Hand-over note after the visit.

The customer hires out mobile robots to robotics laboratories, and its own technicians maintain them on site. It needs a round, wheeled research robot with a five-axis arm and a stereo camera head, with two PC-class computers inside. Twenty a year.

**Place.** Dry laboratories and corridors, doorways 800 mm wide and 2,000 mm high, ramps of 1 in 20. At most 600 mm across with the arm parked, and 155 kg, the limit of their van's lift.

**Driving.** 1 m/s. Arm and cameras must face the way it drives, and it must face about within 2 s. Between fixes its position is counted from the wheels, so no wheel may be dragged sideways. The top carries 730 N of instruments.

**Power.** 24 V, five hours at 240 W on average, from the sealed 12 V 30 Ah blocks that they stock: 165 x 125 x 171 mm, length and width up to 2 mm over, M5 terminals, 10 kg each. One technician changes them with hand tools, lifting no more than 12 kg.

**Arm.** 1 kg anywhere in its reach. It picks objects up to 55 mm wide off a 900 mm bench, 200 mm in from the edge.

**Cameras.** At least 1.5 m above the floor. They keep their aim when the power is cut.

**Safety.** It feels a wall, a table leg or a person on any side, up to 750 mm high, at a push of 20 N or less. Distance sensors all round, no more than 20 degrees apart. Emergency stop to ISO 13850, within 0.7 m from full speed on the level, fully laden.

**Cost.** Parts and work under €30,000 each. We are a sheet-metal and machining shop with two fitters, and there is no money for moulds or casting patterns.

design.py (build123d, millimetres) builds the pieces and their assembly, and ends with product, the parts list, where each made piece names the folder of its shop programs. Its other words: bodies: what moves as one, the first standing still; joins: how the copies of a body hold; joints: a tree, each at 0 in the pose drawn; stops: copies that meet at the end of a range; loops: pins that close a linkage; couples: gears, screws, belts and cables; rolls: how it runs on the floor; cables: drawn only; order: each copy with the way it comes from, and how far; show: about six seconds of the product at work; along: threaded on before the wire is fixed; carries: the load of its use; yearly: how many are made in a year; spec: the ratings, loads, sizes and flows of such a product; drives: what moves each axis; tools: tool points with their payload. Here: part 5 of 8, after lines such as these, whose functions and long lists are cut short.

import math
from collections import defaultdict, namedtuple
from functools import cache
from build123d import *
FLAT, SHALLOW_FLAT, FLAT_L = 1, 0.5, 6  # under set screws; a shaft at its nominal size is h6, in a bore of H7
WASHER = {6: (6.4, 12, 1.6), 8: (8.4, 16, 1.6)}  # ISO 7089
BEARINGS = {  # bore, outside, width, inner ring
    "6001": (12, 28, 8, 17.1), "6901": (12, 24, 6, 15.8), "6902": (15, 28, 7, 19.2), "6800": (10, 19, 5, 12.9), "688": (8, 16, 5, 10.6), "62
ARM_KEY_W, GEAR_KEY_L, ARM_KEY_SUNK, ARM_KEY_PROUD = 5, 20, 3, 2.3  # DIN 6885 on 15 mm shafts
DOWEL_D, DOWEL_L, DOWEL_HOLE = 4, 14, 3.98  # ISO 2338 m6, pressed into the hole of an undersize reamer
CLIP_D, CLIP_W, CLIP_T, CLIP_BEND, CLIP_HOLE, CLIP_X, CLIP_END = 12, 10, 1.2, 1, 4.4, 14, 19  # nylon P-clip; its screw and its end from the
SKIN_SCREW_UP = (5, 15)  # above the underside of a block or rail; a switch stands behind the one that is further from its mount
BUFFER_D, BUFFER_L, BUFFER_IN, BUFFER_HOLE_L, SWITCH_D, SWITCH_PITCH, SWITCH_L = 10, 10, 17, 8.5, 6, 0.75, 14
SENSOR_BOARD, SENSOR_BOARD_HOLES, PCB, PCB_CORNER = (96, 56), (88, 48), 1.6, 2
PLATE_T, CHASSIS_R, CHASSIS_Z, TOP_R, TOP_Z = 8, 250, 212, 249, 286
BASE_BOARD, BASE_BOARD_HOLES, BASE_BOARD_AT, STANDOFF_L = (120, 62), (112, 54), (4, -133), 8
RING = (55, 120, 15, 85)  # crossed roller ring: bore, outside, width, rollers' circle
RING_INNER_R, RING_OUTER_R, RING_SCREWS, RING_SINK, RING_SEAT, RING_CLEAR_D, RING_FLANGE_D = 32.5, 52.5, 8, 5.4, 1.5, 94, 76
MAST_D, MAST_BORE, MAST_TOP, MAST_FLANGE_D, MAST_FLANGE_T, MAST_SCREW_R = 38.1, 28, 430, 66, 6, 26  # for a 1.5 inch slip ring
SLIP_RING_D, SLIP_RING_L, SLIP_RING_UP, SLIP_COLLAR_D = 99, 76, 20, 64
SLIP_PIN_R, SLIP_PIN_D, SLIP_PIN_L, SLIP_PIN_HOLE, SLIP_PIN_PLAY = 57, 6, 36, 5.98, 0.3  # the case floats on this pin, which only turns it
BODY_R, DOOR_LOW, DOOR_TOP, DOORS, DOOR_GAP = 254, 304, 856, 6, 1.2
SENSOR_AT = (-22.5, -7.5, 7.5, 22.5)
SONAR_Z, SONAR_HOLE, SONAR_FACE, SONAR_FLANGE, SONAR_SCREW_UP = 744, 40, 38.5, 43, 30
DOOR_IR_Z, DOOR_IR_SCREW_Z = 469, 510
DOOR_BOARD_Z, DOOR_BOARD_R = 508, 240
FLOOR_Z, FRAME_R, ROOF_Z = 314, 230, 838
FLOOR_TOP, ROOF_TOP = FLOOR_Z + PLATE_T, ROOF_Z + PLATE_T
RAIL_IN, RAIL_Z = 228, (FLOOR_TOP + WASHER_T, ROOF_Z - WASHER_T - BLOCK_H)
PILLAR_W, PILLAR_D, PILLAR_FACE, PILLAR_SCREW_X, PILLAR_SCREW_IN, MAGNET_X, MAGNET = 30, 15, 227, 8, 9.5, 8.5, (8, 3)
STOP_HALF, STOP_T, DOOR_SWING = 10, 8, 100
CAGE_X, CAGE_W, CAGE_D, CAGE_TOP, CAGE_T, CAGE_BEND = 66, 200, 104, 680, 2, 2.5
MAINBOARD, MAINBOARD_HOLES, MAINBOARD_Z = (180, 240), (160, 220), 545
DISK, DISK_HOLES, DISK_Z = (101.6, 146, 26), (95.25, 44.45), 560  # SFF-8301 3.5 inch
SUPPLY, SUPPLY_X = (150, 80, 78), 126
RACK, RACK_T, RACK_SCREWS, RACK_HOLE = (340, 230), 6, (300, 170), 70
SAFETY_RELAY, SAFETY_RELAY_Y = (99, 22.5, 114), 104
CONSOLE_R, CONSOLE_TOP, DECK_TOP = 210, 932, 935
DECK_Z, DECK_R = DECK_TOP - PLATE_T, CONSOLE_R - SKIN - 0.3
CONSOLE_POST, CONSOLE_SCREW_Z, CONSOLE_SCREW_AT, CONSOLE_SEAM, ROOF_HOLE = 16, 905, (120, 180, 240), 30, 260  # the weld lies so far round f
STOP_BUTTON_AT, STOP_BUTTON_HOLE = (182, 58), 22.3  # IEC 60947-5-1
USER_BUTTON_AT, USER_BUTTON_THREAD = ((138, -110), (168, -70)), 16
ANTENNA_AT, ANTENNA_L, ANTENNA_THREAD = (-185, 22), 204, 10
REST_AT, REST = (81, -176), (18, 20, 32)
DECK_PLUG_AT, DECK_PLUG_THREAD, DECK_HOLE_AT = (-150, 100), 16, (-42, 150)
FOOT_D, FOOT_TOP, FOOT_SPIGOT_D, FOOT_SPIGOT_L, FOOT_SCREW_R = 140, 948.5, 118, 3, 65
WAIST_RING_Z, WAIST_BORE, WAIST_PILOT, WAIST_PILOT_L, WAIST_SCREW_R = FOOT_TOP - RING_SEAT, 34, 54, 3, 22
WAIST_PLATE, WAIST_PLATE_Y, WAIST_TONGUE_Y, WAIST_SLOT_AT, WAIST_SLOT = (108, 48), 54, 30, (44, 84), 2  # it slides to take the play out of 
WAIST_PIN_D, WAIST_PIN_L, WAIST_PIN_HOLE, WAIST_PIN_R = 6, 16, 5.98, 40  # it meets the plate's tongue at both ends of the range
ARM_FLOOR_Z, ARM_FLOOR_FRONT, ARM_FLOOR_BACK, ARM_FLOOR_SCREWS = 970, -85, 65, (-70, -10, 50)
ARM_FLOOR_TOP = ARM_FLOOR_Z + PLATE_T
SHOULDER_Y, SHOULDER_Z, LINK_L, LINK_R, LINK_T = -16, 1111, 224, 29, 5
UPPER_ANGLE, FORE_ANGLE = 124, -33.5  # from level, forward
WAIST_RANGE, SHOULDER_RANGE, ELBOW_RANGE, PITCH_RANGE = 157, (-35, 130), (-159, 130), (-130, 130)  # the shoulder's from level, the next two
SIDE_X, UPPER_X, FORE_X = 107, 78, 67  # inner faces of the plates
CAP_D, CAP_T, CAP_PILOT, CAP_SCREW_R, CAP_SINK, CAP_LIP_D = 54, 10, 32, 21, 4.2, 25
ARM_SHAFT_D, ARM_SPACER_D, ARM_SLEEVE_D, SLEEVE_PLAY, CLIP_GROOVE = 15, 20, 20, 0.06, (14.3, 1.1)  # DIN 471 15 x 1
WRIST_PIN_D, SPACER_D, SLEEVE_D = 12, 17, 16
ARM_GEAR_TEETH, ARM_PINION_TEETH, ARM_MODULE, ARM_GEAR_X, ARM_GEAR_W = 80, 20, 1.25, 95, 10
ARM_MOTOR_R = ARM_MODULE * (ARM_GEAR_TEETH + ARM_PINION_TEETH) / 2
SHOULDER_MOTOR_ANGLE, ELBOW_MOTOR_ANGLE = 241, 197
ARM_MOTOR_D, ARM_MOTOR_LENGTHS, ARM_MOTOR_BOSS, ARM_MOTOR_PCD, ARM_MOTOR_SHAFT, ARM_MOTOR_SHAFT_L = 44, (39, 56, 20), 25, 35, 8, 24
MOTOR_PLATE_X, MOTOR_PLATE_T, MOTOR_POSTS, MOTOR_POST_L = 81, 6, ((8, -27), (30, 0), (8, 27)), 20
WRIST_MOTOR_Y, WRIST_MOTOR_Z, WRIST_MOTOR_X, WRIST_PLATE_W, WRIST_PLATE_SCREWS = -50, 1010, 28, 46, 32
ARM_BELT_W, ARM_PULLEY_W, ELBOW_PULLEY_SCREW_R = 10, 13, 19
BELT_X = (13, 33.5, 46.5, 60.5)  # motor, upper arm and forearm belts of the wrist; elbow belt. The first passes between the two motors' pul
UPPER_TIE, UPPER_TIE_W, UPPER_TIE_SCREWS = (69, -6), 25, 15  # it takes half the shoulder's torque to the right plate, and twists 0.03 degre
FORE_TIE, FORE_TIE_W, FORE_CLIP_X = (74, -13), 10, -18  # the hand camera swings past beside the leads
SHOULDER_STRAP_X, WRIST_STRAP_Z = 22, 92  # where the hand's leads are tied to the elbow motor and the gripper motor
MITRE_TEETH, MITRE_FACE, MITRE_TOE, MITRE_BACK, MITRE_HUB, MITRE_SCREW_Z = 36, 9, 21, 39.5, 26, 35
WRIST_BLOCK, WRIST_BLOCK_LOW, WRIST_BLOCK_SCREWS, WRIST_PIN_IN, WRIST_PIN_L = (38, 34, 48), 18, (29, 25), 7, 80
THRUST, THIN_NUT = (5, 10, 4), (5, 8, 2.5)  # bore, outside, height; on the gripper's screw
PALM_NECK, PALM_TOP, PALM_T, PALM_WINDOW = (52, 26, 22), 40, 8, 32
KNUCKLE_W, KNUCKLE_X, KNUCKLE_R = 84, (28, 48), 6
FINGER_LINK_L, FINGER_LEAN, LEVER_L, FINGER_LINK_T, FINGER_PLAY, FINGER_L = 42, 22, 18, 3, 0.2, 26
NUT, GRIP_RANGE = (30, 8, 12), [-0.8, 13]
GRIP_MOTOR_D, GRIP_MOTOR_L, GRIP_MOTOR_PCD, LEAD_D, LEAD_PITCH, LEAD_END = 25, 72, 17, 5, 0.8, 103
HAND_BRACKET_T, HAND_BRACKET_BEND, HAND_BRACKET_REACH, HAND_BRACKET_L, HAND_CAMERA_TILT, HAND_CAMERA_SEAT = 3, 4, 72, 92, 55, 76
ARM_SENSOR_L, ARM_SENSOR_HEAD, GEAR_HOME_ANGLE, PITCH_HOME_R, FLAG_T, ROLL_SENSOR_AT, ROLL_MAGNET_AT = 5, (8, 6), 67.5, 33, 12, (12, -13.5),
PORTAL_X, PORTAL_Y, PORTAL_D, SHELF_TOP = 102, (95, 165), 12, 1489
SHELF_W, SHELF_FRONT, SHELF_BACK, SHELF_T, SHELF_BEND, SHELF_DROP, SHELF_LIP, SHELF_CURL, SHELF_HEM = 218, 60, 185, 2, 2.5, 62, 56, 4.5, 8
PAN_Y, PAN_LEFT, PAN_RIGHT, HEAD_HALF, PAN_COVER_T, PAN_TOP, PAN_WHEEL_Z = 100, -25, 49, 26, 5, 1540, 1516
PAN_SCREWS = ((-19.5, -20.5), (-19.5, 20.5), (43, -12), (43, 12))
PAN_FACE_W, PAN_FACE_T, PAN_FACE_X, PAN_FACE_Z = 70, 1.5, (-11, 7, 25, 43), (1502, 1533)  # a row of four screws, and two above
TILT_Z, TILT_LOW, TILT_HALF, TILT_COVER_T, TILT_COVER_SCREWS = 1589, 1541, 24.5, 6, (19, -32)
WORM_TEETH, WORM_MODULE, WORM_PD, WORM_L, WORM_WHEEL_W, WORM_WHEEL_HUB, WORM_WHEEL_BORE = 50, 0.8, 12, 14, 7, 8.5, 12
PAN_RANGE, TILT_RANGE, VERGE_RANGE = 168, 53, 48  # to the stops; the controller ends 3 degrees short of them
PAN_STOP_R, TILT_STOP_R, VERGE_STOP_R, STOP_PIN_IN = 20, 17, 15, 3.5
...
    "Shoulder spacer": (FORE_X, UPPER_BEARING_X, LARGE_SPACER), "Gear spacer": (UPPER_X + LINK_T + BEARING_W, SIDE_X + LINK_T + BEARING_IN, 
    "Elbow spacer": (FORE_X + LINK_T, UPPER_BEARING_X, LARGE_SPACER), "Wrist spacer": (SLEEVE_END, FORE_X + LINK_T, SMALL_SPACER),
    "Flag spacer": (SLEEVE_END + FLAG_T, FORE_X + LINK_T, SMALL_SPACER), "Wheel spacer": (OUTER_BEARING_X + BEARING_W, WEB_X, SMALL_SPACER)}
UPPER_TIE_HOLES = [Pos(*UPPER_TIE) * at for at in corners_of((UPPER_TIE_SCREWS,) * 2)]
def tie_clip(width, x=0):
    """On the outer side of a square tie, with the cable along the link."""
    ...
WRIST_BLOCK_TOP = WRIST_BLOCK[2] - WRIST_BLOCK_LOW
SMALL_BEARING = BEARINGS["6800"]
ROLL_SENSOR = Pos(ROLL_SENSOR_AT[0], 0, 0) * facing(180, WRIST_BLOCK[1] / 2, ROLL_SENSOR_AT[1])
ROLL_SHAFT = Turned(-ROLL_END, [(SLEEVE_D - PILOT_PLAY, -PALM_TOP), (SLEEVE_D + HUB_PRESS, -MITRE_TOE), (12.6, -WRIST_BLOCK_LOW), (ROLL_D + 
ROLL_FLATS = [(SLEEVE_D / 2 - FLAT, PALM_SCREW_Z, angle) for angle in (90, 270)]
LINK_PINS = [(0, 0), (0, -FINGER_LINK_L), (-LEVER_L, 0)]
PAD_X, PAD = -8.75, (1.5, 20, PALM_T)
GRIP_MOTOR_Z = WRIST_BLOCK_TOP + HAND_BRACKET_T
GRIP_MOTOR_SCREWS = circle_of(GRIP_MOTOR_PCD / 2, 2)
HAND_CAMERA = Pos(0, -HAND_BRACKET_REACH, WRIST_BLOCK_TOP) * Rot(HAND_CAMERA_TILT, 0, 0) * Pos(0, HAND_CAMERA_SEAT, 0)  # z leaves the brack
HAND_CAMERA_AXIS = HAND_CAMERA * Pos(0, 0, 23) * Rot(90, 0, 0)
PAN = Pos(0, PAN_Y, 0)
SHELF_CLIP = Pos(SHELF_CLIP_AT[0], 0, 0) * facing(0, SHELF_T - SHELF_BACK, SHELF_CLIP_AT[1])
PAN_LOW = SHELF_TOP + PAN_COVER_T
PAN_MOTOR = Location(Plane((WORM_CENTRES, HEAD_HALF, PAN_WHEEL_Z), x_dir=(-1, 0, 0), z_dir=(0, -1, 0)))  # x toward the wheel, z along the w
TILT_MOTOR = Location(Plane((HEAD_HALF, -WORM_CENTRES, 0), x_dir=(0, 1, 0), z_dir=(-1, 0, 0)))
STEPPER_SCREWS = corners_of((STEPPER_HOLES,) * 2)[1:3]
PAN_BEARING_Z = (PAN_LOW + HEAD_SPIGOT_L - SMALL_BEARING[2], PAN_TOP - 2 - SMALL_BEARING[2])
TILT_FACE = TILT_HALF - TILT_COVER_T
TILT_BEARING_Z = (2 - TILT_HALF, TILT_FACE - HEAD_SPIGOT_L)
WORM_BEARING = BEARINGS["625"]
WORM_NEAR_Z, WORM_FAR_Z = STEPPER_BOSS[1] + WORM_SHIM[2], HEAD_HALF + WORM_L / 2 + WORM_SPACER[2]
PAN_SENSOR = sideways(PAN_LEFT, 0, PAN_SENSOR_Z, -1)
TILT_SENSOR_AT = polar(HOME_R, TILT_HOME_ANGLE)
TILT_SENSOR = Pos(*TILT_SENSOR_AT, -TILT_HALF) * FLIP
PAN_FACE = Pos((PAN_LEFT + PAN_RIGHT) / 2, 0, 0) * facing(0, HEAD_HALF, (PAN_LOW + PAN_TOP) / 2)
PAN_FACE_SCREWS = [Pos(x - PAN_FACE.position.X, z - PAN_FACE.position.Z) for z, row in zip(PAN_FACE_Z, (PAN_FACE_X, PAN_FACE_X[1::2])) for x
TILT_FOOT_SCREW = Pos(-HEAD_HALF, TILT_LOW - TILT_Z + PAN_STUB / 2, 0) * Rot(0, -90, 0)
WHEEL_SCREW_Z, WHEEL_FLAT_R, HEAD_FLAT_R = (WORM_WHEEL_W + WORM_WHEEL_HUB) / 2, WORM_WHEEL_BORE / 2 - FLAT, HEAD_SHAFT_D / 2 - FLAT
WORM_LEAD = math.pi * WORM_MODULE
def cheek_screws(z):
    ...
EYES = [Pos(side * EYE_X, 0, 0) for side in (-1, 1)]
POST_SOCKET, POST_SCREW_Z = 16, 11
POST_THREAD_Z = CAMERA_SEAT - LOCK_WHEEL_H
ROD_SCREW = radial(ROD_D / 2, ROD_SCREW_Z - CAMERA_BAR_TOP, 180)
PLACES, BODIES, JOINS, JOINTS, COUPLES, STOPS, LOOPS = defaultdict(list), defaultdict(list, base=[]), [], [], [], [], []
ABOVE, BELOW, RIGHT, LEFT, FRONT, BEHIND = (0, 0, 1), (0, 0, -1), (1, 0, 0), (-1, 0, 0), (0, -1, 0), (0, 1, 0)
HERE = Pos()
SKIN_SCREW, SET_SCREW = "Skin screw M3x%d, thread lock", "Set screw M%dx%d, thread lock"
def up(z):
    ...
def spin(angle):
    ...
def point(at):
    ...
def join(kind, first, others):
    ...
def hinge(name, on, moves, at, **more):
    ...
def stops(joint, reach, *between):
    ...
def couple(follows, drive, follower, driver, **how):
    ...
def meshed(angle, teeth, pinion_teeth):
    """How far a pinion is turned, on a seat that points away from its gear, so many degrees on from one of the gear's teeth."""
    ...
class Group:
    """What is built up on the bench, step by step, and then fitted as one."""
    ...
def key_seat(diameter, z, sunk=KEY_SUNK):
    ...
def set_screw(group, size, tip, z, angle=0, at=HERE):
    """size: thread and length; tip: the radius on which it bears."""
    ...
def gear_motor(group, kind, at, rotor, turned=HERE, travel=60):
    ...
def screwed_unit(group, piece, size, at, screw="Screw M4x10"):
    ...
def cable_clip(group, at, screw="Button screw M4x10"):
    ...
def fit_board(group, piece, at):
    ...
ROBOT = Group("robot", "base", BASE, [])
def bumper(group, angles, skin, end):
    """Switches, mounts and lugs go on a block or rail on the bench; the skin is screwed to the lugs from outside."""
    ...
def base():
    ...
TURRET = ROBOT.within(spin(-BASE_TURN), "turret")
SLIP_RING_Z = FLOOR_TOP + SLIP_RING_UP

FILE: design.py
def enclosure():
    frame = TURRET.sub("frame")
    floor = frame.put("Floor plate")
    frame.put("Slip ring pin", Pos(0, SLIP_PIN_R, FLOOR_Z), press=floor)
    for k, at in enumerate(PILLAR_TURNS, 1):
        pillar = frame.sub(f"pillar {k}", at)
        bar = pillar.put("Pillar")
        pillar.put("Magnet", *[p * up(-MAGNET[1]) for p in pillar_magnets()], glue=bar)
        frame.fit(pillar, ABOVE, 40)
    frame.put("Screw M5x16", *[at * p * up(FLOOR_Z) * FLIP for at in PILLAR_TURNS for p in PILLAR_SCREWS])
    screwed_unit(frame, "Safety relay", SAFETY_RELAY, SAFETY_RELAY_SEAT)
    TURRET.fit(frame, ABOVE, 130)
    TURRET.put("Screw M5x25", *circle_of(RING_INNER_R, RING_SCREWS, FLOOR_TOP, 22.5), travel=130)
    TURRET.unit({"Slip ring core": "base", "Slip ring case": "turret"}, up(SLIP_RING_Z), ABOVE, 110)
    set_screw(TURRET.within(body="base"), (4, 10), MAST_D / 2, SLIP_RING_Z + SLIP_RING_L + 5)
    for k, side in enumerate(SIDES, 1):
        cage = TURRET.sub(f"computer {k}", side)
        cage.put("Computer cage")
        drive = cage.sub(f"disk {k}", DISK_SEAT * up(BUFFER_L))
        drive.put("Disk")
        drive.put("Disk buffer", *[at * FLIP for at in corners_of(DISK_HOLES)])
        cage.fit(drive, ABOVE, 40)
        cage.put("Disk screw", *[DISK_SEAT * at * FLIP for at in corners_of(DISK_HOLES, -CAGE_T)])
        corners = [MAINBOARD_SEAT * at for at in corners_of(MAINBOARD_HOLES)]
        cage.put("Standoff M3", *corners)
        cage.put("Nut M3", *[at * up(-CAGE_T) * FLIP for at in corners], travel=20)
        cage.put("Mainboard", MAINBOARD_SEAT * up(STANDOFF_L), travel=110)
        cage.put("Button screw M3x6", *[at * up(STANDOFF_L + PCB) for at in corners])
        TURRET.fit(cage, ABOVE, 540)
        TURRET.put("Computer supply", side * SUPPLY_SEAT, way=FRONT, travel=130)
        TURRET.put("Screw M4x12", *[side * SUPPLY_SEAT * at for at in ears(SUPPLY)])
    rack = TURRET.sub("rack")
    rack.put("Rack")
    for piece, (size, xy) in RACK_UNITS.items():
        screwed_unit(rack, piece, size, Pos(*xy, RACK_TOP), "Screw M4x8")
    TURRET.fit(rack, ABOVE, 180)
    TURRET.put("Screw M4x12", *corners_of(RACK_SCREWS, RACK_TOP))
    TURRET.put("Nut M4", *[at * FLIP for at in corners_of(RACK_SCREWS, CAGE_TOP - CAGE_T)], travel=20)
    roof = TURRET.sub("roof")
    roof.put("Roof plate")
    roof.put("Console post", *CONSOLE_POSTS)
    roof.put("Screw M5x16", *[at * up(ROOF_Z) * FLIP for at in CONSOLE_POSTS])
    TURRET.fit(roof, ABOVE, 40)
    TURRET.put("Screw M5x16", *[at * p * up(ROOF_TOP) for at in PILLAR_TURNS for p in PILLAR_SCREWS])
    TURRET.put("Console wall", spin(CONSOLE_SEAM), travel=100)
    TURRET.put("Top rim", *DOOR_TURNS, travel=100)
    TURRET.put("Tapping screw 2.9", *[at * p * up(PLATE_T) for at in DOOR_TURNS for p in TOP_RIM_SCREWS])
    TURRET.put("Button screw M4x10", *[facing(a, CONSOLE_R, CONSOLE_SCREW_Z) for a in CONSOLE_SCREW_AT])


def door(k, at):
    name, inner = f"door {k}", DOOR_SKIN - IR_SET
    opening = TURRET.within(at, name)
    for piece, end, z, seat in zip(("Door rail", "Upper door rail"), ENDS, RAIL_Z, (PIVOT * up(FLOOR_TOP), PIVOT * up(ROOF_Z) * FLIP)):
        rail = opening.sub(f"{piece.lower()} {k}", up(z))
        bar = rail.put(piece)
        rail.put("Magnet", CATCH, way=BELOW, glue=bar)
        bumper(rail, MOUNT_AT, DOOR_SKIN, end)
        opening.put("Nylon washer", seat, body="turret", travel=10)
        opening.fit(rail, FRONT, 80)
        opening.put("Pivot screw, thread lock", seat, body="turret")
    skin = opening.sub(name)
    skin.put("Door")
    sonars = skin.sub(f"sonars {k}")
    sonars.put("Sonar carrier")
    sonars.put("Sonar", *[facing(a, DOOR_SKIN - SONAR_SET, SONAR_Z) for a in SENSOR_AT], travel=30)
    skin.fit(sonars, BEHIND, 80)
    sensors = skin.sub(f"door sensors {k}")
    sensors.put("Door carrier")
    sensors.put("Infrared sensor", *[facing(a, inner, DOOR_IR_Z) for a in SENSOR_AT], travel=20)
    fit_board(sensors, "Door board", board_place(DOOR_BOARD_R, DOOR_BOARD_Z))
    skin.fit(sensors, BEHIND, 80)
    skin.put("Tapping screw 2.2", *sonar_screws(BODY_R), *door_ir_screws(BODY_R))
    skin.put("Door stop", *[up(z) for z in RAIL_Z], way=BEHIND)
    skin.put(SKIN_SCREW % 8, *door_points(STOP_AT, BODY_R, SKIN_SCREW_UP))
    opening.fit(skin, FRONT, 80)
    opening.put(SKIN_SCREW % 6, *door_points(MOUNT_AT, BODY_R, SKIN_SCREW_UP))
    hinge(name, "turret", name, at * PIVOT * up(FLOOR_TOP), range=[0, DOOR_SWING], holds_by=[f"Magnet-{2 * DOORS + 2 * k - 1}", f"Magnet-{2 * k - 1}"])  # a second pair holds the upper rail
    STOPS.append({"joint": name, "at": 0, "between": [f"Door rail-{k}", f"Pillar-{k}"]})


# ---------------------------------------------------------------- arm
SHOULDER = WAIST * sideways(0, SHOULDER_Y, SHOULDER_Z)  # z along the axle
UPPER = SHOULDER * spin(180 - UPPER_ANGLE)
ELBOW = UPPER * Pos(LINK_L, 0, 0)
FORE = ELBOW * spin(UPPER_ANGLE - FORE_ANGLE)
WRIST = FORE * Pos(LINK_L, 0, 0)
HAND = Pos(WRIST.position)
HANDS, SIGNS, FAR = {"left": FLIP, "right": HERE}, {"left": -1, "right": 1}, Pos(LINK_L, 0, 0)
UNFOLDED = {"shoulder": -45, "elbow": 90}  # parked, the hand lies between the links
UPPER_CLIP, FORE_CLIP = Pos(*UPPER_TIE) * tie_clip(UPPER_TIE_W), Pos(*FORE_TIE) * tie_clip(FORE_TIE_W, FORE_CLIP_X)
SHOULDER_STRAP, WRIST_STRAP = motor_seat(ELBOW_MOTOR_ANGLE) * up(SHOULDER_STRAP_X) * spin(-30), up(WRIST_STRAP_Z) * spin(90)


def pinion_drive(mount, kind, rotor, turned):
    """A gear motor on its plate, with its pinion and three posts."""
    mount.put("Motor plate")
    shaft = gear_motor(mount, kind, HERE, rotor, turned)
    mount.put("Screw M3x12", *motor_screws(MOTOR_PLATE_T))
    gear = shaft.put("Arm pinion", up(PINION_Z))
    set_screw(shaft, (4, 4), ARM_MOTOR_SHAFT / 2, PINION_Z - PINION_HUB_L / 2, 90)
    mount.put("Standoff M4", *[Pos(*xy, MOTOR_PLATE_T) for xy in MOTOR_POSTS])
    return gear


def pinion_bearing(group, at, plate, rotor):
    """It is pressed in flush while the bare plate lies on the anvil, so that no press bears on the gearhead. Gives its inner ring."""
    return group.bearing("688", at, (None, rotor), (plate, group.body))[0]


def outside(x, side):
    """On the outer face of the plate whose inner face lies at x, on that side."""
    return HANDS[side] * up(x + LINK_T)


def across(x, side):
    """At x on that side, and not turned over."""
    return up(SIGNS[side] * x)


def plate_on(group, piece, x, side):
    return group.put(piece, across(x + LINK_T / 2, side) * up(-LINK_T / 2), way=(0, 0, SIGNS[side]))

def cap(group, at, shaft, size="6902", piece="Bearing cap", screw=("Screw M4x10", CAP_T - CAP_SINK), pressed_on=None):
    """A bearing in its cap, outside a plate."""
    held = group.sub(f"{piece.lower()} {len(PLACES[piece]) + 1}", at)
    housing = held.put(piece)
    held.bearing(size, up(BEARING_W - BEARINGS[size][2]), (pressed_on, shaft), (housing, group.body), BELOW)
    group.fit(held, ABOVE, 40)
    group.put(screw[0], *[at * p * up(screw[1]) for p in CAP_SCREWS])
    return housing


def home_magnet(group, at, seat):
    group.put("Home magnet", at * up(-HOME_MAGNET[1]), travel=10, glue=seat)


def tensioner(group, stud, side, path=None):
    """A roller on its stud, which is clamped in its slot from outside the plate."""
    run, face, thickness = ROLLERS[stud]
    name, at = f"{side} {stud.lower().replace('stud', 'roller')}", run.roller * HANDS[side] * up(face) * FLIP
    held = group.sub(name, at)
    pin = held.put(stud)
    kind = "Small" if run is MOTOR_RUN else "Large"
    core, _ = held.unit({f"{kind} roller core": None, f"{kind} roller": name}, up(face - run.x))
    join("glue", pin, [core])
    group.fit(held, ABOVE, 30, path)
    group.put("Washer M6", at * up(-thickness) * FLIP, travel=20)
    group.put("Tensioner screw", at * up(-thickness - WASHER[6][2]) * FLIP, travel=20)
    hinge(name, group.body, name, held.frame * up(face - run.x))


def sleeve(group, side, where, pulleys):
    """Two pulleys on a bronze sleeve, loose on a cross shaft; pulleys: by their belts."""
    name = f"{side} {where} idler"
    pair = group.sub(name, HANDS[side], name)
    tube, copies = pair.put("Idler sleeve", up(SLEEVE_FLOAT)), []
    for k, piece in pulleys.items():
        copies.append(pair.put(piece, up(BELT_X[k]), glue=tube))
        set_screw(pair, (4, 10), IDLER_FLAT_R, BELT_X[k], 90)
    group.fit(pair, (0, 0, SIGNS[side]), 200)
    hinge(name, group.body, name, group.frame * FLIP)
    return copies


def spacer(group, piece, side, body, travel=60, way=ABOVE):
    """way: in the frame of its link."""
    start, end, _ = SPACERS[piece]
    group.put(piece, across((start + end) / 2, side) * up((start - end) / 2), way=way, body=body, travel=travel)


def pulley_key(group, side):
    group.put("Pulley key", key_seat(ARM_SHAFT_D, SIGNS[side] * BELT_X[3], ARM_KEY_SUNK), travel=8)


def finger(hand, side, turned):
    """A parallelogram of double links; the inner ones are worked by the nut."""
    inner, outer, jaw = f"{side} inner link", f"{side} outer link", f"{side} finger"
    knuckles = [turned * Pos(x, 0, -KNUCKLE_W) * Rot(90, 0, 0) * spin(-FINGER_LEAN) for x in KNUCKLE_X]
    seat = knuckles[0] * Pos(*LINK_PINS[1]) * spin(FINGER_LEAN)
    links = {}
    for way, z in ((BELOW, -PALM_T / 2 - FINGER_PLAY - FINGER_LINK_T), (ABOVE, PALM_T / 2 + FINGER_PLAY)):
        for body, piece, at in zip((inner, outer), ("Inner link", "Outer link"), knuckles):
            links.setdefault(body, []).append(hand.put(piece, at * up(z), way=way, body=body))
        if way is BELOW:
            padded = hand.sub(jaw, seat, jaw)
            tip = padded.put("Finger")
            padded.put("Finger pad", Pos(PAD_X, -FINGER_L), way=LEFT, glue=tip)
            hand.fit(padded, ABOVE, 30)
    for body, at, pins in zip((inner, outer), knuckles, (LINK_PINS, LINK_PINS[:2])):
        for pin in hand.put("Dowel", *[at * Pos(*xy, -DOWEL_L / 2) for xy in pins], body=body, travel=30):
            join("press", pin, links[body])
        hinge(body, "hand", body, HAND * at)
    hinge(jaw, inner, jaw, HAND * seat)
    LOOPS.append({"between": [jaw, outer], "at": point(HAND * knuckles[1] * Pos(*LINK_PINS[1])), "axis": list(FRONT)})
    LOOPS.append({"between": ["gripper nut", inner], "type": "slot", "along": list(RIGHT), "at": point(HAND * knuckles[0] * Pos(*LINK_PINS[2])), "axis": list(FRONT)})


NUT_Z = LEVER_L * sin(FINGER_LEAN) - KNUCKLE_W


def wrist_and_hand():
    wrist = Group("wrist and hand", "wrist", HAND, [])
    hand = wrist.within(body="hand")
    block = wrist.put("Wrist block")
    wrist.bearing("6800", up(-WRIST_BLOCK_LOW), ("Roll shaft-1", "hand"), (block, "wrist"), BELOW)
    roll = hand.sub("roll shaft")
    shaft = roll.put("Roll shaft")
    gear = roll.put("Mitre gear", FLIP, way=BELOW, travel=80, press=shaft)
    roll.put("Home magnet", Pos(*ROLL_MAGNET_AT, -MITRE_TOE), glue=gear)
    wrist.fit(roll, BELOW, 60)
    wrist.bearing("6800", up(WRIST_BLOCK_LOW - SMALL_BEARING[2]), (shaft, "hand"), (block, "wrist"))
    hand.put("Circlip 10", up(WRIST_BLOCK_LOW))
    wrist.put("Arm home sensor", ROLL_SENSOR, travel=20)
    wrist.put("Wrist pin", *[sideways(side * WRIST_PIN_IN, 0, 0, side) for side in (-1, 1)], press=block)
    top = wrist.sub("hand bracket")
    top.put("Hand bracket")
    top.unit({"Hand camera": None, "Hand lens": None, "Lens hood": None}, HAND_CAMERA_AXIS, BEHIND)
    top.put("Tripod screw", HAND_CAMERA * up(-HAND_BRACKET_T) * FLIP)
    top.unit({"Gripper motor": None, "Lead screw": "lead screw"}, up(GRIP_MOTOR_Z), ABOVE, 150)
    top.put("Screw M3x8", *[at * up(WRIST_BLOCK_TOP) * FLIP for at in GRIP_MOTOR_SCREWS])
    end = ROLL_SHAFT.outside[-1][1]  # the grip pulls the screw on to the roll shaft's end, and not on the motor
    for k in (1, 0):
        top.put("Jam nut", up(end + THRUST[2] + k * THIN_NUT[2]), way=BELOW, travel=140, body="lead screw")
    top.unit({"Thrust seat": "hand", "Thrust race": "lead screw"}, up(end), BELOW, 140)
    wrist.fit(top, ABOVE, 150)
    wrist.put("Screw M3x8", *corners_of(WRIST_BLOCK_SCREWS, GRIP_MOTOR_Z), travel=20)
    hand.put("Palm", way=BELOW, travel=70)
    for seat in ROLL_FLATS:
        set_screw(hand, (5, 6), *seat)
    nut = hand.put("Gripper nut", up(NUT_Z), way=BELOW, body="gripper nut")
    collar = [hand.put("Jam nut", up(NUT_Z - NUT[2] / 2 - GRIP_RANGE[1] - k * THIN_NUT[2]), way=BELOW, body="lead screw") for k in (1, 2)]
    STOPS.append({"joint": "gripper", "at": GRIP_RANGE[1], "between": [nut, collar[0]]})
    for side, turned in (("left", spin(180)), ("right", HERE)):
        finger(hand, side, turned)
    hinge("lead screw", "wrist", "lead screw", HAND)
    JOINTS.append({"name": "gripper", "type": "slide", "on": "hand", "moves": "gripper nut", "at": point(HAND * up(NUT_Z)), "axis": list(BELOW), "range": GRIP_RANGE})
    couple("lead screw", "gripper", "Lead screw-1", nut, ratio=360 / LEAD_PITCH)  # the screw also turns with the roll, to keep the grip
    return wrist, gear


def side_gear(group, side):
    name = f"{side} side gear"
    pair = Group(name, name, HAND * sideways(0, 0, 0, SIGNS[side]) * spin(180 / MITRE_TEETH), [])
    tube = pair.put("Wrist sleeve", up(WRIST_SLEEVE_X))
    gear = pair.put("Mitre gear", way=BELOW, glue=tube)
    set_screw(pair, (4, 5), SLEEVE_FLAT_R, MITRE_SCREW_Z, 90)
    pulley = pair.put("Wrist pulley", up(BELT_X[2]), glue=tube)
    set_screw(pair, (4, 10), SLEEVE_FLAT_R, BELT_X[2], 90)
    group.fit(pair, (0, 0, SIGNS[side]), 70)
    hinge(name, "wrist", name, WRIST * FLIP)
    return gear, pulley


def waist(deck):
    under = deck.within(WAIST)
    foot = under.sub("waist")
    foot.put("Arm foot")
    foot.unit({"Roller ring inner": "arm body", "Roller ring outer": "turret"}, up(WAIST_RING_Z))
    foot.put("Screw M5x16", *circle_of(RING_OUTER_R, RING_SCREWS, WAIST_RING_Z + RING[2] - RING_SINK, 22.5))
    shaft = foot.put("Waist shaft", body="arm body", travel=70)
    under.fit(foot, ABOVE, 60)
    under.put("Screw M5x20", *circle_of(FOOT_SCREW_R, 4, FOOT_TOP, 45))
    drive = under.sub("waist drive")
    small = pinion_drive(drive.within(WAIST_MOTOR_SEAT), "Waist", "waist motor", meshed(90, ARM_GEAR_TEETH, ARM_PINION_TEETH))
    bench = drive.sub("waist plate")
    plate = bench.put("Waist plate")
    ring = pinion_bearing(bench, Pos(0, ARM_MOTOR_R, WAIST_PLATE_Z), plate, "waist motor")
    drive.fit(bench, ABOVE, 60)
    join("glue", "Waist motor shaft-1", [ring])  # it slides on with the plate, in an anaerobic retaining compound that can be parted
    drive.put("Sunk screw M4x12", *WAIST_POSTS)
    drive.put("Arm home sensor", Pos(0, WAIST_PIN_R, DECK_Z))
    under.fit(drive, BELOW, 40)
    under.put("Washer M6", *[at * FLIP for at in mirrored(WAIST_SLOT_AT, WAIST_PLATE_Z)])
    under.put("Screw M6x14", *[at * FLIP for at in mirrored(WAIST_SLOT_AT, WAIST_PLATE_Z - WASHER[6][2])])
    wheel = under.sub("waist gear", body="arm body")
    large = wheel.put("Waist gear")
    pin = wheel.put("Waist stop pin", Pos(0, -WAIST_PIN_R, WAIST_GEAR_Z), press=large)
    home_magnet(wheel, Pos(0, WAIST_PIN_R, WAIST_GEAR_TOP), large)
    under.fit(wheel, path=[(0, 0, -WAIST_PILOT_L - 0.5), (0, -120, 0)])
    under.put("Dowel", Pos(WAIST_SCREW_R, 0, WAIST_GEAR_Z), way=BELOW, body="arm body", press=shaft)
    under.put("Screw M4x16", *[at * FLIP for at in circle_of(WAIST_SCREW_R, 4, WAIST_GEAR_Z, 45)], body="arm body")
    couple("waist motor", "waist", small, large, ratio=-ARM_GEAR_TEETH / ARM_PINION_TEETH)
    stops("waist", WAIST_RANGE, pin, plate)


def arm_floor(deck):
    floor, pulleys = deck.sub("arm floor", WAIST, "arm body"), {}
    floor.put("Arm floor")
    for side, sign in SIGNS.items():
        mount = floor.sub(f"{side} wrist motor", sideways(0, WRIST_MOTOR_Y, WRIST_MOTOR_Z))
        mount.put("Wrist motor plate", across(WRIST_MOTOR_X - MOTOR_PLATE_T / 2, side) * up(-MOTOR_PLATE_T / 2))
        face = HANDS[side] * up(WRIST_MOTOR_X) * FLIP
        shaft = gear_motor(mount, "Wrist", face, f"{side} wrist motor")
        mount.put("Button screw M3x12", *[face * at for at in motor_screws(MOTOR_PLATE_T)])
        pulleys[side] = shaft.put("Wrist motor pulley", up(WRIST_MOTOR_X - BELT_X[0]))
        set_screw(shaft, (4, 6), ARM_MOTOR_SHAFT / 2, WRIST_MOTOR_X - BELT_X[0], 90)
        tensioner(mount.within(Pos(*[-v for v in WRIST_MOTOR])), "Motor belt stud", side)
        floor.fit(mount, LEFT, 60)
    floor.put("Sunk screw M3x16", *WRIST_PLATE_FEET)
    deck.fit(floor, ABOVE, 60)
    deck.put("Screw M5x25", *[WAIST * at for at in circle_of(RING_INNER_R, RING_SCREWS, ARM_FLOOR_TOP, 22.5)], body="arm body")
    return pulleys


def side_plate_on(body, kind, angle, side):
    """It comes with the bearing for that motor's pinion, and gives the bearing's inner ring."""
    bench = body.sub(f"{side} side plate")
    plate = plate_on(bench, f"{side.title()} side plate", SIDE_X, side)
    ring = pinion_bearing(bench, motor_seat(angle) * outside(SIDE_X, side) * up(-LINK_T), plate, f"{kind} motor")
    body.fit(bench, (0, 0, SIGNS[side]), 60)
    body.put("Screw M4x14", *[Pos(y - SHOULDER_Y, ARM_FLOOR_Z + PLATE_T / 2 - SHOULDER_Z) * outside(SIDE_X, side) for y in ARM_FLOOR_SCREWS])
    cap(body, outside(SIDE_X, side), "shoulder shaft")
    body.put("Arm home sensor", GEAR_SENSOR * outside(SIDE_X, side))
    return ring


def link_motor(body, kind, angle, side):
    rotor, sign = f"{kind} motor", SIGNS[side]
    mount = body.sub(rotor, motor_seat(angle) * HANDS[side] * up(MOTOR_PLATE_X))
    gear = pinion_drive(mount, "Link", rotor, meshed(sign * (UPPER_ANGLE - angle), ARM_GEAR_TEETH, ARM_PINION_TEETH))
    body.fit(mount, path=[(0, 0, -LINK_T - 1), (8, 0, 0), (*polar(120, sign * (angle - 180)), 0)])
    return gear


def hang_link_motor(body, angle, side, ring):
    """The bearing in the side plate sets the mesh and shares the tooth load; then the posts are screwed fast."""
    at = motor_seat(angle) * outside(SIDE_X, side)
    join("glue", f"Link motor shaft-{len(PLACES['Link motor shaft'])}", [ring])  # it slides in, in an anaerobic retaining compound that can be parted
    body.put("Screw M4x12", *[at * Pos(*xy) for xy in MOTOR_POSTS])


def upper_arm_plate(upper, side):
    link = upper.sub(f"{side} upper arm plate")
    plate = plate_on(link, "Upper arm plate", UPPER_X, side)
    tensioner(link, "Elbow belt stud", side)
    return link, plate


def fix_forearm_plate(fore, side, plate):
    """To its tie and its elbow pulley."""
    fore.put("Dowel", outside(FORE_X, side) * Pos(ELBOW_PULLEY_SCREW_R, 0, -DOWEL_L), press=plate)
    fore.put("Screw M4x12", *[at * outside(FORE_X, side) for at in (Pos(*FORE_TIE), *circle_of(ELBOW_PULLEY_SCREW_R, 3, 0, 180))])


def left_links(upper, fore):
    """The left plates of both links, from which the shafts, ties and studs stand out to the right."""
    axle = upper.within(body="shoulder shaft")
    axle.put("Shoulder shaft", travel=40)
    axle.put("Circlip 15", outside(SIDE_X, "left") * up(BEARING_W))
    spacer(upper, "Gear spacer", "left", axle.body, 250)
    link, plate = upper_arm_plate(upper, "left")
    face = outside(UPPER_X, "left")
    link.put("Upper arm tie", Pos(*UPPER_TIE))
    link.put("Screw M5x16", *[at * face for at in UPPER_TIE_HOLES])
    cable_clip(link, UPPER_CLIP)
    link.put("Dowel", face * Pos(CAP_SCREW_R, 0, -LINK_T), press=plate)
    gear = cap(link, face, axle.body, piece="Shoulder gear", screw=("Screw M4x16", GEAR_SCREW_Z))
    home_magnet(link, face * gear_magnet(-1), gear)
    cap(link, FAR * face, "forearm")
    upper.fit(link, ABOVE, 250)
    spacer(upper, "Shoulder spacer", "left", axle.body, 220)
    pulley_key(axle, "left")
    axle.put("Elbow drive pulley", across(BELT_X[3], "left"), travel=200)
    link = fore.sub("left forearm plate")
    link.put("Elbow shaft")
    pulley_key(link, "left")
    link.put("Elbow pulley", across(BELT_X[3], "left"), way=BELOW)
    plate = plate_on(link, "Forearm plate", FORE_X, "left")
    link.put("Forearm tie", Pos(*FORE_TIE))
    fix_forearm_plate(link, "left", plate)
    cable_clip(link, FORE_CLIP)
    spacer(link, "Elbow spacer", "left", "forearm", way=BELOW)
    cap(link, FAR * outside(FORE_X, "left"), "wrist", "6001", pressed_on="Wrist pin-1")
    link.put("Arm home sensor", Pos(LINK_L - PITCH_HOME_R, 0) * outside(FORE_X, "left"))
    tensioner(link, "Forearm belt stud", "left")
    fore.fit(link, ABOVE, 30)
    fore.put("Circlip 15", outside(UPPER_X, "left") * up(BEARING_W))
    tensioner(upper, "Upper arm belt stud", "left")
    upper.belt("Elbow belt", across(BELT_X[3], "left"))
    return gear


def wrist_train(body, upper, fore, side, motor_pulley):
    """Three belts lead from a wrist motor, over loose sleeves at shoulder and elbow, to a side gear."""
    shoulder = sleeve(upper, side, "shoulder", {0: "Wrist input pulley", 1: "Shoulder idler pulley"})
    elbow = sleeve(fore, side, "elbow", {1: "Elbow idler pulley", 2: "Elbow idler pulley"})
    gear, pulley = side_gear(fore, side)
    belts = [group.belt(piece, across(x, side)) for group, piece, x in zip((body, upper, fore), ("Wrist motor belt", "Upper arm belt", "Forearm belt"), BELT_X)]
    couple(f"{side} elbow idler", "wrist pitch", elbow[1], pulley, belt=belts[2])
    couple(f"{side} shoulder idler", f"{side} elbow idler", shoulder[1], elbow[0], belt=belts[1])
    couple(f"{side} wrist motor", f"{side} shoulder idler", motor_pulley, shoulder[0], belt=belts[0])
    return gear


def right_links(upper, fore):
    """The right plates close the links, once every belt is on."""
    axle = upper.within(body="shoulder shaft")
    spacer(fore.within(FAR), "Wrist spacer", "right", "wrist")
    pulleys = []
    for shaft, piece in ((axle, "Elbow drive pulley"), (fore, "Elbow pulley")):
        pulley_key(shaft, "right")
        pulleys.append(shaft.put(piece, across(BELT_X[3], "right"), travel=90))
    couple(axle.body, "elbow", *pulleys, belt=upper.belt("Elbow belt", across(BELT_X[3], "right")))  # both belts share the load, and the shaft turns with the shoulder as well
    link = fore.sub("right forearm plate")
    plate = plate_on(link, "Forearm plate", FORE_X, "right")
    tensioner(link, "Forearm belt stud", "right")
    fore.fit(link, ABOVE, 60)
    fix_forearm_plate(fore, "right", plate)
    cap(fore, FAR * outside(FORE_X, "right"), "wrist", "6001", pressed_on="Wrist pin-2")
    spacer(fore, "Elbow spacer", "right", "forearm")
    spacer(upper, "Shoulder spacer", "right", axle.body, 80)
    upper.fit(upper_arm_plate(upper, "right")[0], ABOVE, 100)
    face = outside(UPPER_X, "right")
    upper.put("Screw M5x16", *[at * face for at in UPPER_TIE_HOLES])
    tensioner(upper, "Upper arm belt stud", "right", [(0, 0, UPPER_X - BELT_X[1] + ARM_BELT_W / 2 + 2), (0, 90, 0)])  # in between the two belts, and then into its loop
    cap(upper, face, axle.body)
    cap(upper, FAR * face, "forearm")
    fore.put("Circlip 15", face * up(BEARING_W))
    axle.put("Gear key", key_seat(ARM_SHAFT_D, GEAR_KEY, ARM_KEY_SUNK), travel=8)
    gear = axle.put("Elbow gear", face)
    home_magnet(axle, face * gear_magnet(1), gear)
    return gear


def arm(deck):
    """It is stacked from its left side plate to its right."""
    waist(deck)
    motor_pulleys = arm_floor(deck)
    body, upper, fore = deck.within(SHOULDER, "arm body"), deck.within(UPPER, "upper arm"), deck.within(FORE, "forearm")
    shoulder_ring = side_plate_on(body, "shoulder", SHOULDER_MOTOR_ANGLE, "left")
    shoulder_gear = left_links(upper, fore)
    pin_end = fore.within(FAR, "wrist")
    spacer(pin_end, "Flag spacer", "left", "wrist")
    flag = pin_end.within(FLIP * up(SLEEVE_END) * spin(180))
    lever = flag.sub("pitch flag")
    home_magnet(lever, Pos(PITCH_HOME_R, 0, FLAG_T), lever.put("Pitch flag"))
    flag.fit(lever, BELOW, 60)
    side_gears = {"left": wrist_train(body, upper, fore, "left", motor_pulleys["left"])}
    wrist, roll_gear = wrist_and_hand()
    fore.fit(wrist, RIGHT, 90)
    set_screw(flag, (4, 5), WRIST_PIN_D / 2, FLAG_T / 2, 180)
    side_gears["right"] = wrist_train(body, upper, fore, "right", motor_pulleys["right"])
    elbow_gear = right_links(upper, fore)
    shoulder_pinion = link_motor(body, "shoulder", SHOULDER_MOTOR_ANGLE, "left")
    hang_link_motor(body, SHOULDER_MOTOR_ANGLE, "left", shoulder_ring)
    elbow_pinion = link_motor(body, "elbow", ELBOW_MOTOR_ANGLE, "right")
    hang_link_motor(body, ELBOW_MOTOR_ANGLE, "right", side_plate_on(body, "elbow", ELBOW_MOTOR_ANGLE, "right"))
    body.put("Circlip 15", outside(SIDE_X, "right") * up(BEARING_W), body="shoulder shaft")
    body.put("Arm connector", up(SIDE_X) * CONNECTOR_SEAT)
    body.put("Screw M3x30", *[up(SIDE_X) * CONNECTOR_SEAT * at * up(25) for at in CONNECTOR_SCREWS])
    body.tie("Shoulder cable tie", SHOULDER_STRAP, "Link motor-2")
    deck.within(HAND, "wrist").tie("Wrist cable tie", WRIST_STRAP, "Gripper motor-1")
    front = deck.within(WAIST * WRIST_COVER_SEAT, "arm body")
    front.put("Wrist motor cover", travel=40)
    front.put("Button screw M3x6", *WRIST_COVER_SCREWS, travel=20)
    for side, gear in side_gears.items():
        couple(f"{side} side gear", "wrist roll", gear, roll_gear, ratio=-SIGNS[side])
    couple("shoulder motor", "shoulder", shoulder_pinion, shoulder_gear, ratio=-ARM_GEAR_TEETH / ARM_PINION_TEETH)
    couple("elbow motor", "shoulder shaft", elbow_pinion, elbow_gear, ratio=ARM_GEAR_TEETH / ARM_PINION_TEETH)
    bend = FORE_ANGLE - UPPER_ANGLE
    hinge("waist", "turret", "arm body", WAIST * up(FOOT_TOP), range=[-WAIST_RANGE, WAIST_RANGE])
    hinge("shoulder", "arm body", "upper arm", SHOULDER * FLIP, range=[a - UPPER_ANGLE for a in SHOULDER_RANGE])
    hinge("shoulder shaft", "arm body", "shoulder shaft", UPPER * FLIP)
    hinge("elbow", "upper arm", "forearm", ELBOW * FLIP, range=[a - bend for a in ELBOW_RANGE])
    hinge("wrist pitch", "forearm", "wrist", WRIST * FLIP, range=[a + 90 + FORE_ANGLE for a in PITCH_RANGE], after=UNFOLDED)
    hinge("wrist roll", "wrist", "hand", HAND, after=UNFOLDED)


# ---------------------------------------------------------------- head
TILT = PAN * sideways(0, 0, TILT_Z)


def worm_drive(group, axis, motor, wheel, sign):
    """The worm is screwed into mesh, and its shaft into the far bearing; the shim is chosen to leave it no end play."""
    rotor = f"{axis} motor"
    drive = group.sub(rotor, motor)
    drive.unit({"Stepper": None, "Stepper shaft": rotor}, HERE)
    drive.put("Worm shim", up(STEPPER_BOSS[1]))
    drive.bearing("625", up(WORM_NEAR_Z), (None, rotor), (None, group.body))
    drive.put("Worm spacer", up(WORM_NEAR_Z + WORM_BEARING[2]), body=rotor)
    shaft = drive.within(up(HEAD_HALF) * spin(180), rotor)
    worm = shaft.put("Worm")
    set_screw(shaft, (3, 4), STEPPER_SHAFT / 2 - SHALLOW_FLAT, -(WORM_L + WORM_HUB_L) / 2, 180)
    shaft.put("Worm spacer", up(WORM_L / 2))
    group.fit(drive, BELOW, 50, lead=round(WORM_LEAD, 4), at=point(drive.frame))
    group.put("Screw M3x40", *[motor * at * up(-STEPPER_L) * FLIP for at in STEPPER_SCREWS])
    hinge(rotor, group.body, rotor, group.frame * motor)
    couple(rotor, axis, worm, wheel, ratio=sign * WORM_TEETH)


def far_bearing(group, axis, motor):
    group.bearing("625", motor * up(WORM_FAR_Z), (None, f"{axis} motor"), (None, group.body), BELOW)


def worm_shaft(group, piece, body, wheel_at, magnet_at, way):
    shaft = group.sub(piece.lower(), HERE, body)
    shaft.put(piece)
    wheel = shaft.put("Worm wheel", wheel_at)
    set_screw(shaft, (4, 5), WHEEL_FLAT_R, WHEEL_SCREW_Z, 0, wheel_at)
    shaft.put("Home magnet", magnet_at * FLIP, glue=wheel)
    group.fit(shaft, way, 90)
    return wheel

def head():
    pan = TURRET.sub("head", PAN)
    housing = pan_housing = pan.put("Pan housing")
    far_bearing(pan, "pan", PAN_MOTOR)
    pan.bearing("6800", up(PAN_BEARING_Z[1]), (None, "tilt unit"), (housing, "turret"), BELOW)
    wheel = worm_shaft(pan, "Pan shaft", "tilt unit", up(PAN_WHEEL_Z) * spin(-90) * FLIP, Pos(-HOME_R, 0, PAN_WHEEL_Z - WORM_WHEEL_W / 2), BELOW)
    lid = pan.sub("pan cover")
    cover = lid.put("Pan cover", up(PAN_LOW))
    lid.bearing("6800", up(PAN_BEARING_Z[0]), ("Pan shaft-1", "tilt unit"), (cover, "turret"))
    pan.fit(lid, BELOW, 30)
    worm_drive(pan, "pan", PAN_MOTOR, wheel, 1)
    pan.put("Pan home sensor", PAN_SENSOR)
    pan.put("Pan face", PAN_FACE)
    pan.put("Button screw M3x8", *[PAN_FACE * at * up(PAN_FACE_T) for at in PAN_FACE_SCREWS])
    tilt = Group("tilt unit", "tilt unit", TILT, [])
    housing = tilt.put("Tilt housing")
    stops("pan", PAN_RANGE, tilt.put("Dowel", Pos(PAN_STOP_R, PAN_TOP - STOP_PIN_IN - TILT_Z, 0) * Rot(-90, 0, 0), way=BELOW, press=housing), pan_housing)
    far_bearing(tilt, "tilt", TILT_MOTOR)
    tilt.bearing("6800", up(TILT_BEARING_Z[0]), (None, "camera bar"), (housing, "tilt unit"))
    wheel = worm_shaft(tilt, "Tilt shaft", "camera bar", spin(180), Pos(*TILT_SENSOR_AT, -WORM_WHEEL_W / 2), ABOVE)
    lid = tilt.sub("tilt cover")
    cover = lid.put("Tilt cover", up(TILT_FACE) * FLIP)
    lid.bearing("6800", up(TILT_BEARING_Z[1]), (None, "camera bar"), (cover, "tilt unit"), BELOW)
    tilt.fit(lid, ABOVE, 40)
    tilt.put("Sunk screw M3x12", *[Pos(side * TILT_COVER_SCREWS[0], TILT_COVER_SCREWS[1], TILT_HALF) for side in (-1, 1)])
    worm_drive(tilt, "tilt", TILT_MOTOR, wheel, -1)
    tilt.put("Tilt home sensor", TILT_SENSOR)
    cheeks = tilt.within(body="camera bar")
    for side, way in ((-1, BELOW), (1, ABOVE)):
        cheeks.put("Cheek", up(side * (CHEEK_X + CHEEK_T / 2)), way=way)
        cheeks.put("Cheek screw, thread lock", radial(CHEEK_R, side * (CHEEK_X + CHEEK_T / 2), 180), travel=20)
    stops("tilt", TILT_RANGE, cheeks.put("Dowel", Pos(0, TILT_STOP_R, STOP_PIN_IN - TILT_HALF - DOWEL_L), way=BELOW, press="Cheek-1"), housing)
    pan.fit(tilt, BEHIND, 40)
    pan.put(SET_SCREW % (6, 20), sideways(0, 0, TILT_Z) * TILT_FOOT_SCREW * up(HEAD_FLAT_R + 20 - HEAD_HALF), body="tilt unit")
    pan.put("Tilt plate", up(TILT_Z + CHEEK_H), body="camera bar")
    bar = pan.sub("camera bar", up(CAMERA_BAR_Z), "camera bar")
    beam = bar.put("Camera bar")
    top = up(CAMERA_BAR[2])
    bar.put("Rod foot", top)
    bar.put("Rod tip", top)
    bar.put("Compass", Pos(*COMPASS_AT) * top)
    bar.put("Button screw M3x10", top * ROD_SCREW)
    bar.put("Sunk screw M5x20", FLIP, Pos(*COMPASS_AT) * FLIP)
    for side, at in zip(HANDS, EYES):
        name = f"{side} camera"
        bar.unit({"Vergence gearbox": None, "Vergence motor": None, "Vergence shaft": name}, at, BELOW)
        bar.put("Screw M4x16", *[at * p * top for p in corners_of((VERGE_SCREWS,) * 2)])
        eye = bar.within(at * top, name)
        stops(f"{side} vergence", VERGE_RANGE, bar.put("Dowel", at * Pos(0, VERGE_STOP_R), press=beam), eye.put("Camera post"))
        set_screw(eye, (4, 8), VERGE_SHAFT / 2 - SHALLOW_FLAT, POST_SCREW_Z)
        eye.put("Lock wheel", up(POST_THREAD_Z))  # it holds the camera pointing ahead
        eye.unit({"Camera": None, "Camera lens": None}, up(EYE_Z - CAMERA_BAR_TOP) * Rot(90, 0, 0), BEHIND)
        hinge(f"{side} vergence", "camera bar", name, eye.frame, range=[-VERGE_RANGE, VERGE_RANGE])
    pan.fit(bar, ABOVE, 60)
    pan.put("Screw M4x30", *cheek_screws(CAMERA_BAR_TOP), body="camera bar")
    hinge("pan", "turret", "tilt unit", PAN * up(PAN_TOP), range=[-PAN_RANGE, PAN_RANGE])
    hinge("tilt", "tilt unit", "camera bar", TILT * FLIP, range=[-TILT_RANGE, TILT_RANGE])
    return pan


# ---------------------------------------------------------------- console
def console():
    deck = TURRET.sub("deck")
    deck.put("Deck")
    for at in mirrored(STOP_BUTTON_AT):
        deck.unit({"Stop button": None, "Stop button head": None}, at)
        deck.put("Stop button nut", at * up(-PLATE_T) * FLIP)
    for colour, at in zip(("Green", "Yellow", "Blue", "Red"), [at for xy in USER_BUTTON_AT for at in mirrored(xy)]):
        deck.put(f"{colour} button", at)
    deck.put("Antenna", Pos(*ANTENNA_AT, DECK_TOP))
    deck.put("Deck plug", Pos(*DECK_PLUG_AT, DECK_TOP))
    deck.put("Deck gland", *mirrored(DECK_HOLE_AT))
    deck.put("Gland nut", *[at * FLIP for at in mirrored(DECK_HOLE_AT, DECK_Z)])
    deck.put("Rest block", *mirrored(REST_AT))
    deck.put("Screw M5x20", *[at * FLIP for at in mirrored(REST_AT, DECK_Z)])
    arm(deck)
    deck.put("Portal post", *PORTAL_FEET)
    deck.put("Screw M6x20", *[at * up(DECK_Z) * FLIP for at in PORTAL_FEET])
    TURRET.fit(deck, ABOVE, 170)
    for at in CONSOLE_POSTS:
        TURRET.put("Sunk screw M5x16", at * up(DECK_TOP))
    shelf = TURRET.sub("shelf and head")
    shelf.put("Shelf")
    shelf.put("Shelf grommet", Pos(*DECK_HOLE_AT, SHELF_TOP))
    cable_clip(shelf, SHELF_CLIP)
    shelf.put("Nut M4", SHELF_CLIP * Pos(CLIP_X, 0, -SHELF_T) * FLIP, travel=20)
    shelf.fit(head(), ABOVE, 30)
    shelf.put("Screw M4x14", *[PAN * Pos(*xy, SHELF_TOP - SHELF_T) * FLIP for xy in PAN_SCREWS])
    TURRET.fit(shelf, ABOVE, 80)
    TURRET.put("Button screw M6x12", *[at * up(SHELF_TOP) for at in PORTAL_FEET])


base()
enclosure()
console()
for number, turned in enumerate(DOOR_TURNS, 1):
    door(number, turned)


def depth(joint):
    """How many joints lie between it and the base."""
    return sum(1 + depth(other) for other in JOINTS if other["moves"] == joint["on"])


# ================================================================ cables
# 24 V, 38 A, 97 A peak: two strings of two batteries, each with its fuse in the link, by the breaker and the battery guard to contactor and fuse block, and back by the return bar.
#   Every such lead is a single core of 6 mm2, red or black. Seen from outside, each battery has its plus on the left.
#   The key switch works the guard, which also opens by itself at 21 V; the lamp beside the key shows that it is closed. The base board measures the voltage and warns before that.
#   The charging socket joins, through its own fuse, on the battery's side of the breaker: the robot charges while it is switched off, and is dead with the breaker pulled.
# 24 V, 28 A, 72 A peak, switched: base contactor and return bar to the steering amplifier, and on to the drive amplifier. Each has a signal cable of its own from the base board.
#   Each amplifier feeds two motors (up to 7 A, 18 A peak) and reads their encoders, by one cable each with 2 x 1.5 mm2 and three pairs.
# 24 V, 10 A, 25 A peak: from the fuse block up the mast in two cores of 2.5 mm2, and through three ways of the slip ring for each pole,
#   to both computer supplies, the rack converter, the safety relay and the rack contactor. Five more ways take the stop loop and the RS-485 pair with its ground.
# The stop circuit: the safety relay watches two channels, each through one NC contact of both stop buttons, and finds a short between them.
#   After a stop, and at switching on, it closes only when the blue button is pressed and let go while the rack contactor's mirror contact is closed; every move then needs a new command.
#   Its first contact feeds the rack contactor's coil. The other two switch both poles of the stop loop (24 V, 0.8 A) down the mast to the base board.
#   There one relay feeds the base contactor's coil from the loop, and a second the two wheel brakes (0.3 A each) by leads of their own, so that no motor can hold them off.
#   The open loop also takes the amplifiers' enable away. The board reads the loop and the base contactor's mirror contact, and opens both relays after a stop.
# 24 V, 9 A peak, switched: rack contactor to arm and head controllers; without it the brakes of shoulder and elbow close.
#   Arm controller to waist motor and its home sensor, and to the junction box; from there to four motors, two brakes, encoders, four home sensors and the gripper.
#   Head controller to both steppers, their home sensors and the vergence motors with their encoders. Each controller has a serial line to one computer.
# 5 V, 4 A: base converter to the base board, the index sensor and, on the RS-485 bus, eight panel boards (4 infrared, 4 switches each).
# 5 V, 8 A and 12 V, 4 A: rack converter to the modem and the bus hub; from the hub to six door boards (4 sonars, 4 infrared, 4 switches each), three buttons and the compass.
#   The hub joins all of these and the base's bus to the second computer, and an Ethernet cable joins the two computers.
# 12 V, 0.2 A each: the three cameras, by their own cables, from the frame grabbers of the two computers, whose supplies also feed disks and coolers.
CABLES = []


def cable(d, *runs, finish="black rubber"):
    """runs: a body, a frame and points in that frame. At each point the cable heads from the one before to the one after."""
    stations = [(body, (frame * Pos(*p)).position) for body, frame, *points in runs for p in points]
    ways = [(b[1] - a[1]).normalized() for a, b in zip(stations, stations[1:])]
    through = [[body, [round(v, 1) for v in at], [round(v, 3) for v in (a + b).normalized()]] for (body, at), a, b in zip(stations, ways[:1] + ways, ways + ways[-1:])]
    CABLES.append({"d": d, "finish": finish, "through": through})


def strands(offsets, *runs):
    """Leads that lie side by side round one middle line: the runs of each, by its offset from that line."""
    stations = [(body, (frame * Pos(*p)).position) for body, frame, *points in runs for p in points]
    across, sections = Vector(BEHIND), []
    for (_, before), (body, at), (_, after) in zip(stations[:1] + stations, stations, stations[1:] + stations[-1:]):
        way = ((at - before) / max((at - before).length, 1) + (after - at) / max((after - at).length, 1)).normalized()
        across = (across - way * across.dot(way)).normalized()
        sections.append((body, Location(Plane(at, across, way))))
    return [[(body, section, (*offset, 0)) for body, section in sections] for offset in offsets]


def around(angle, radius, z):
    return tuple(facing(angle, radius, z).position)
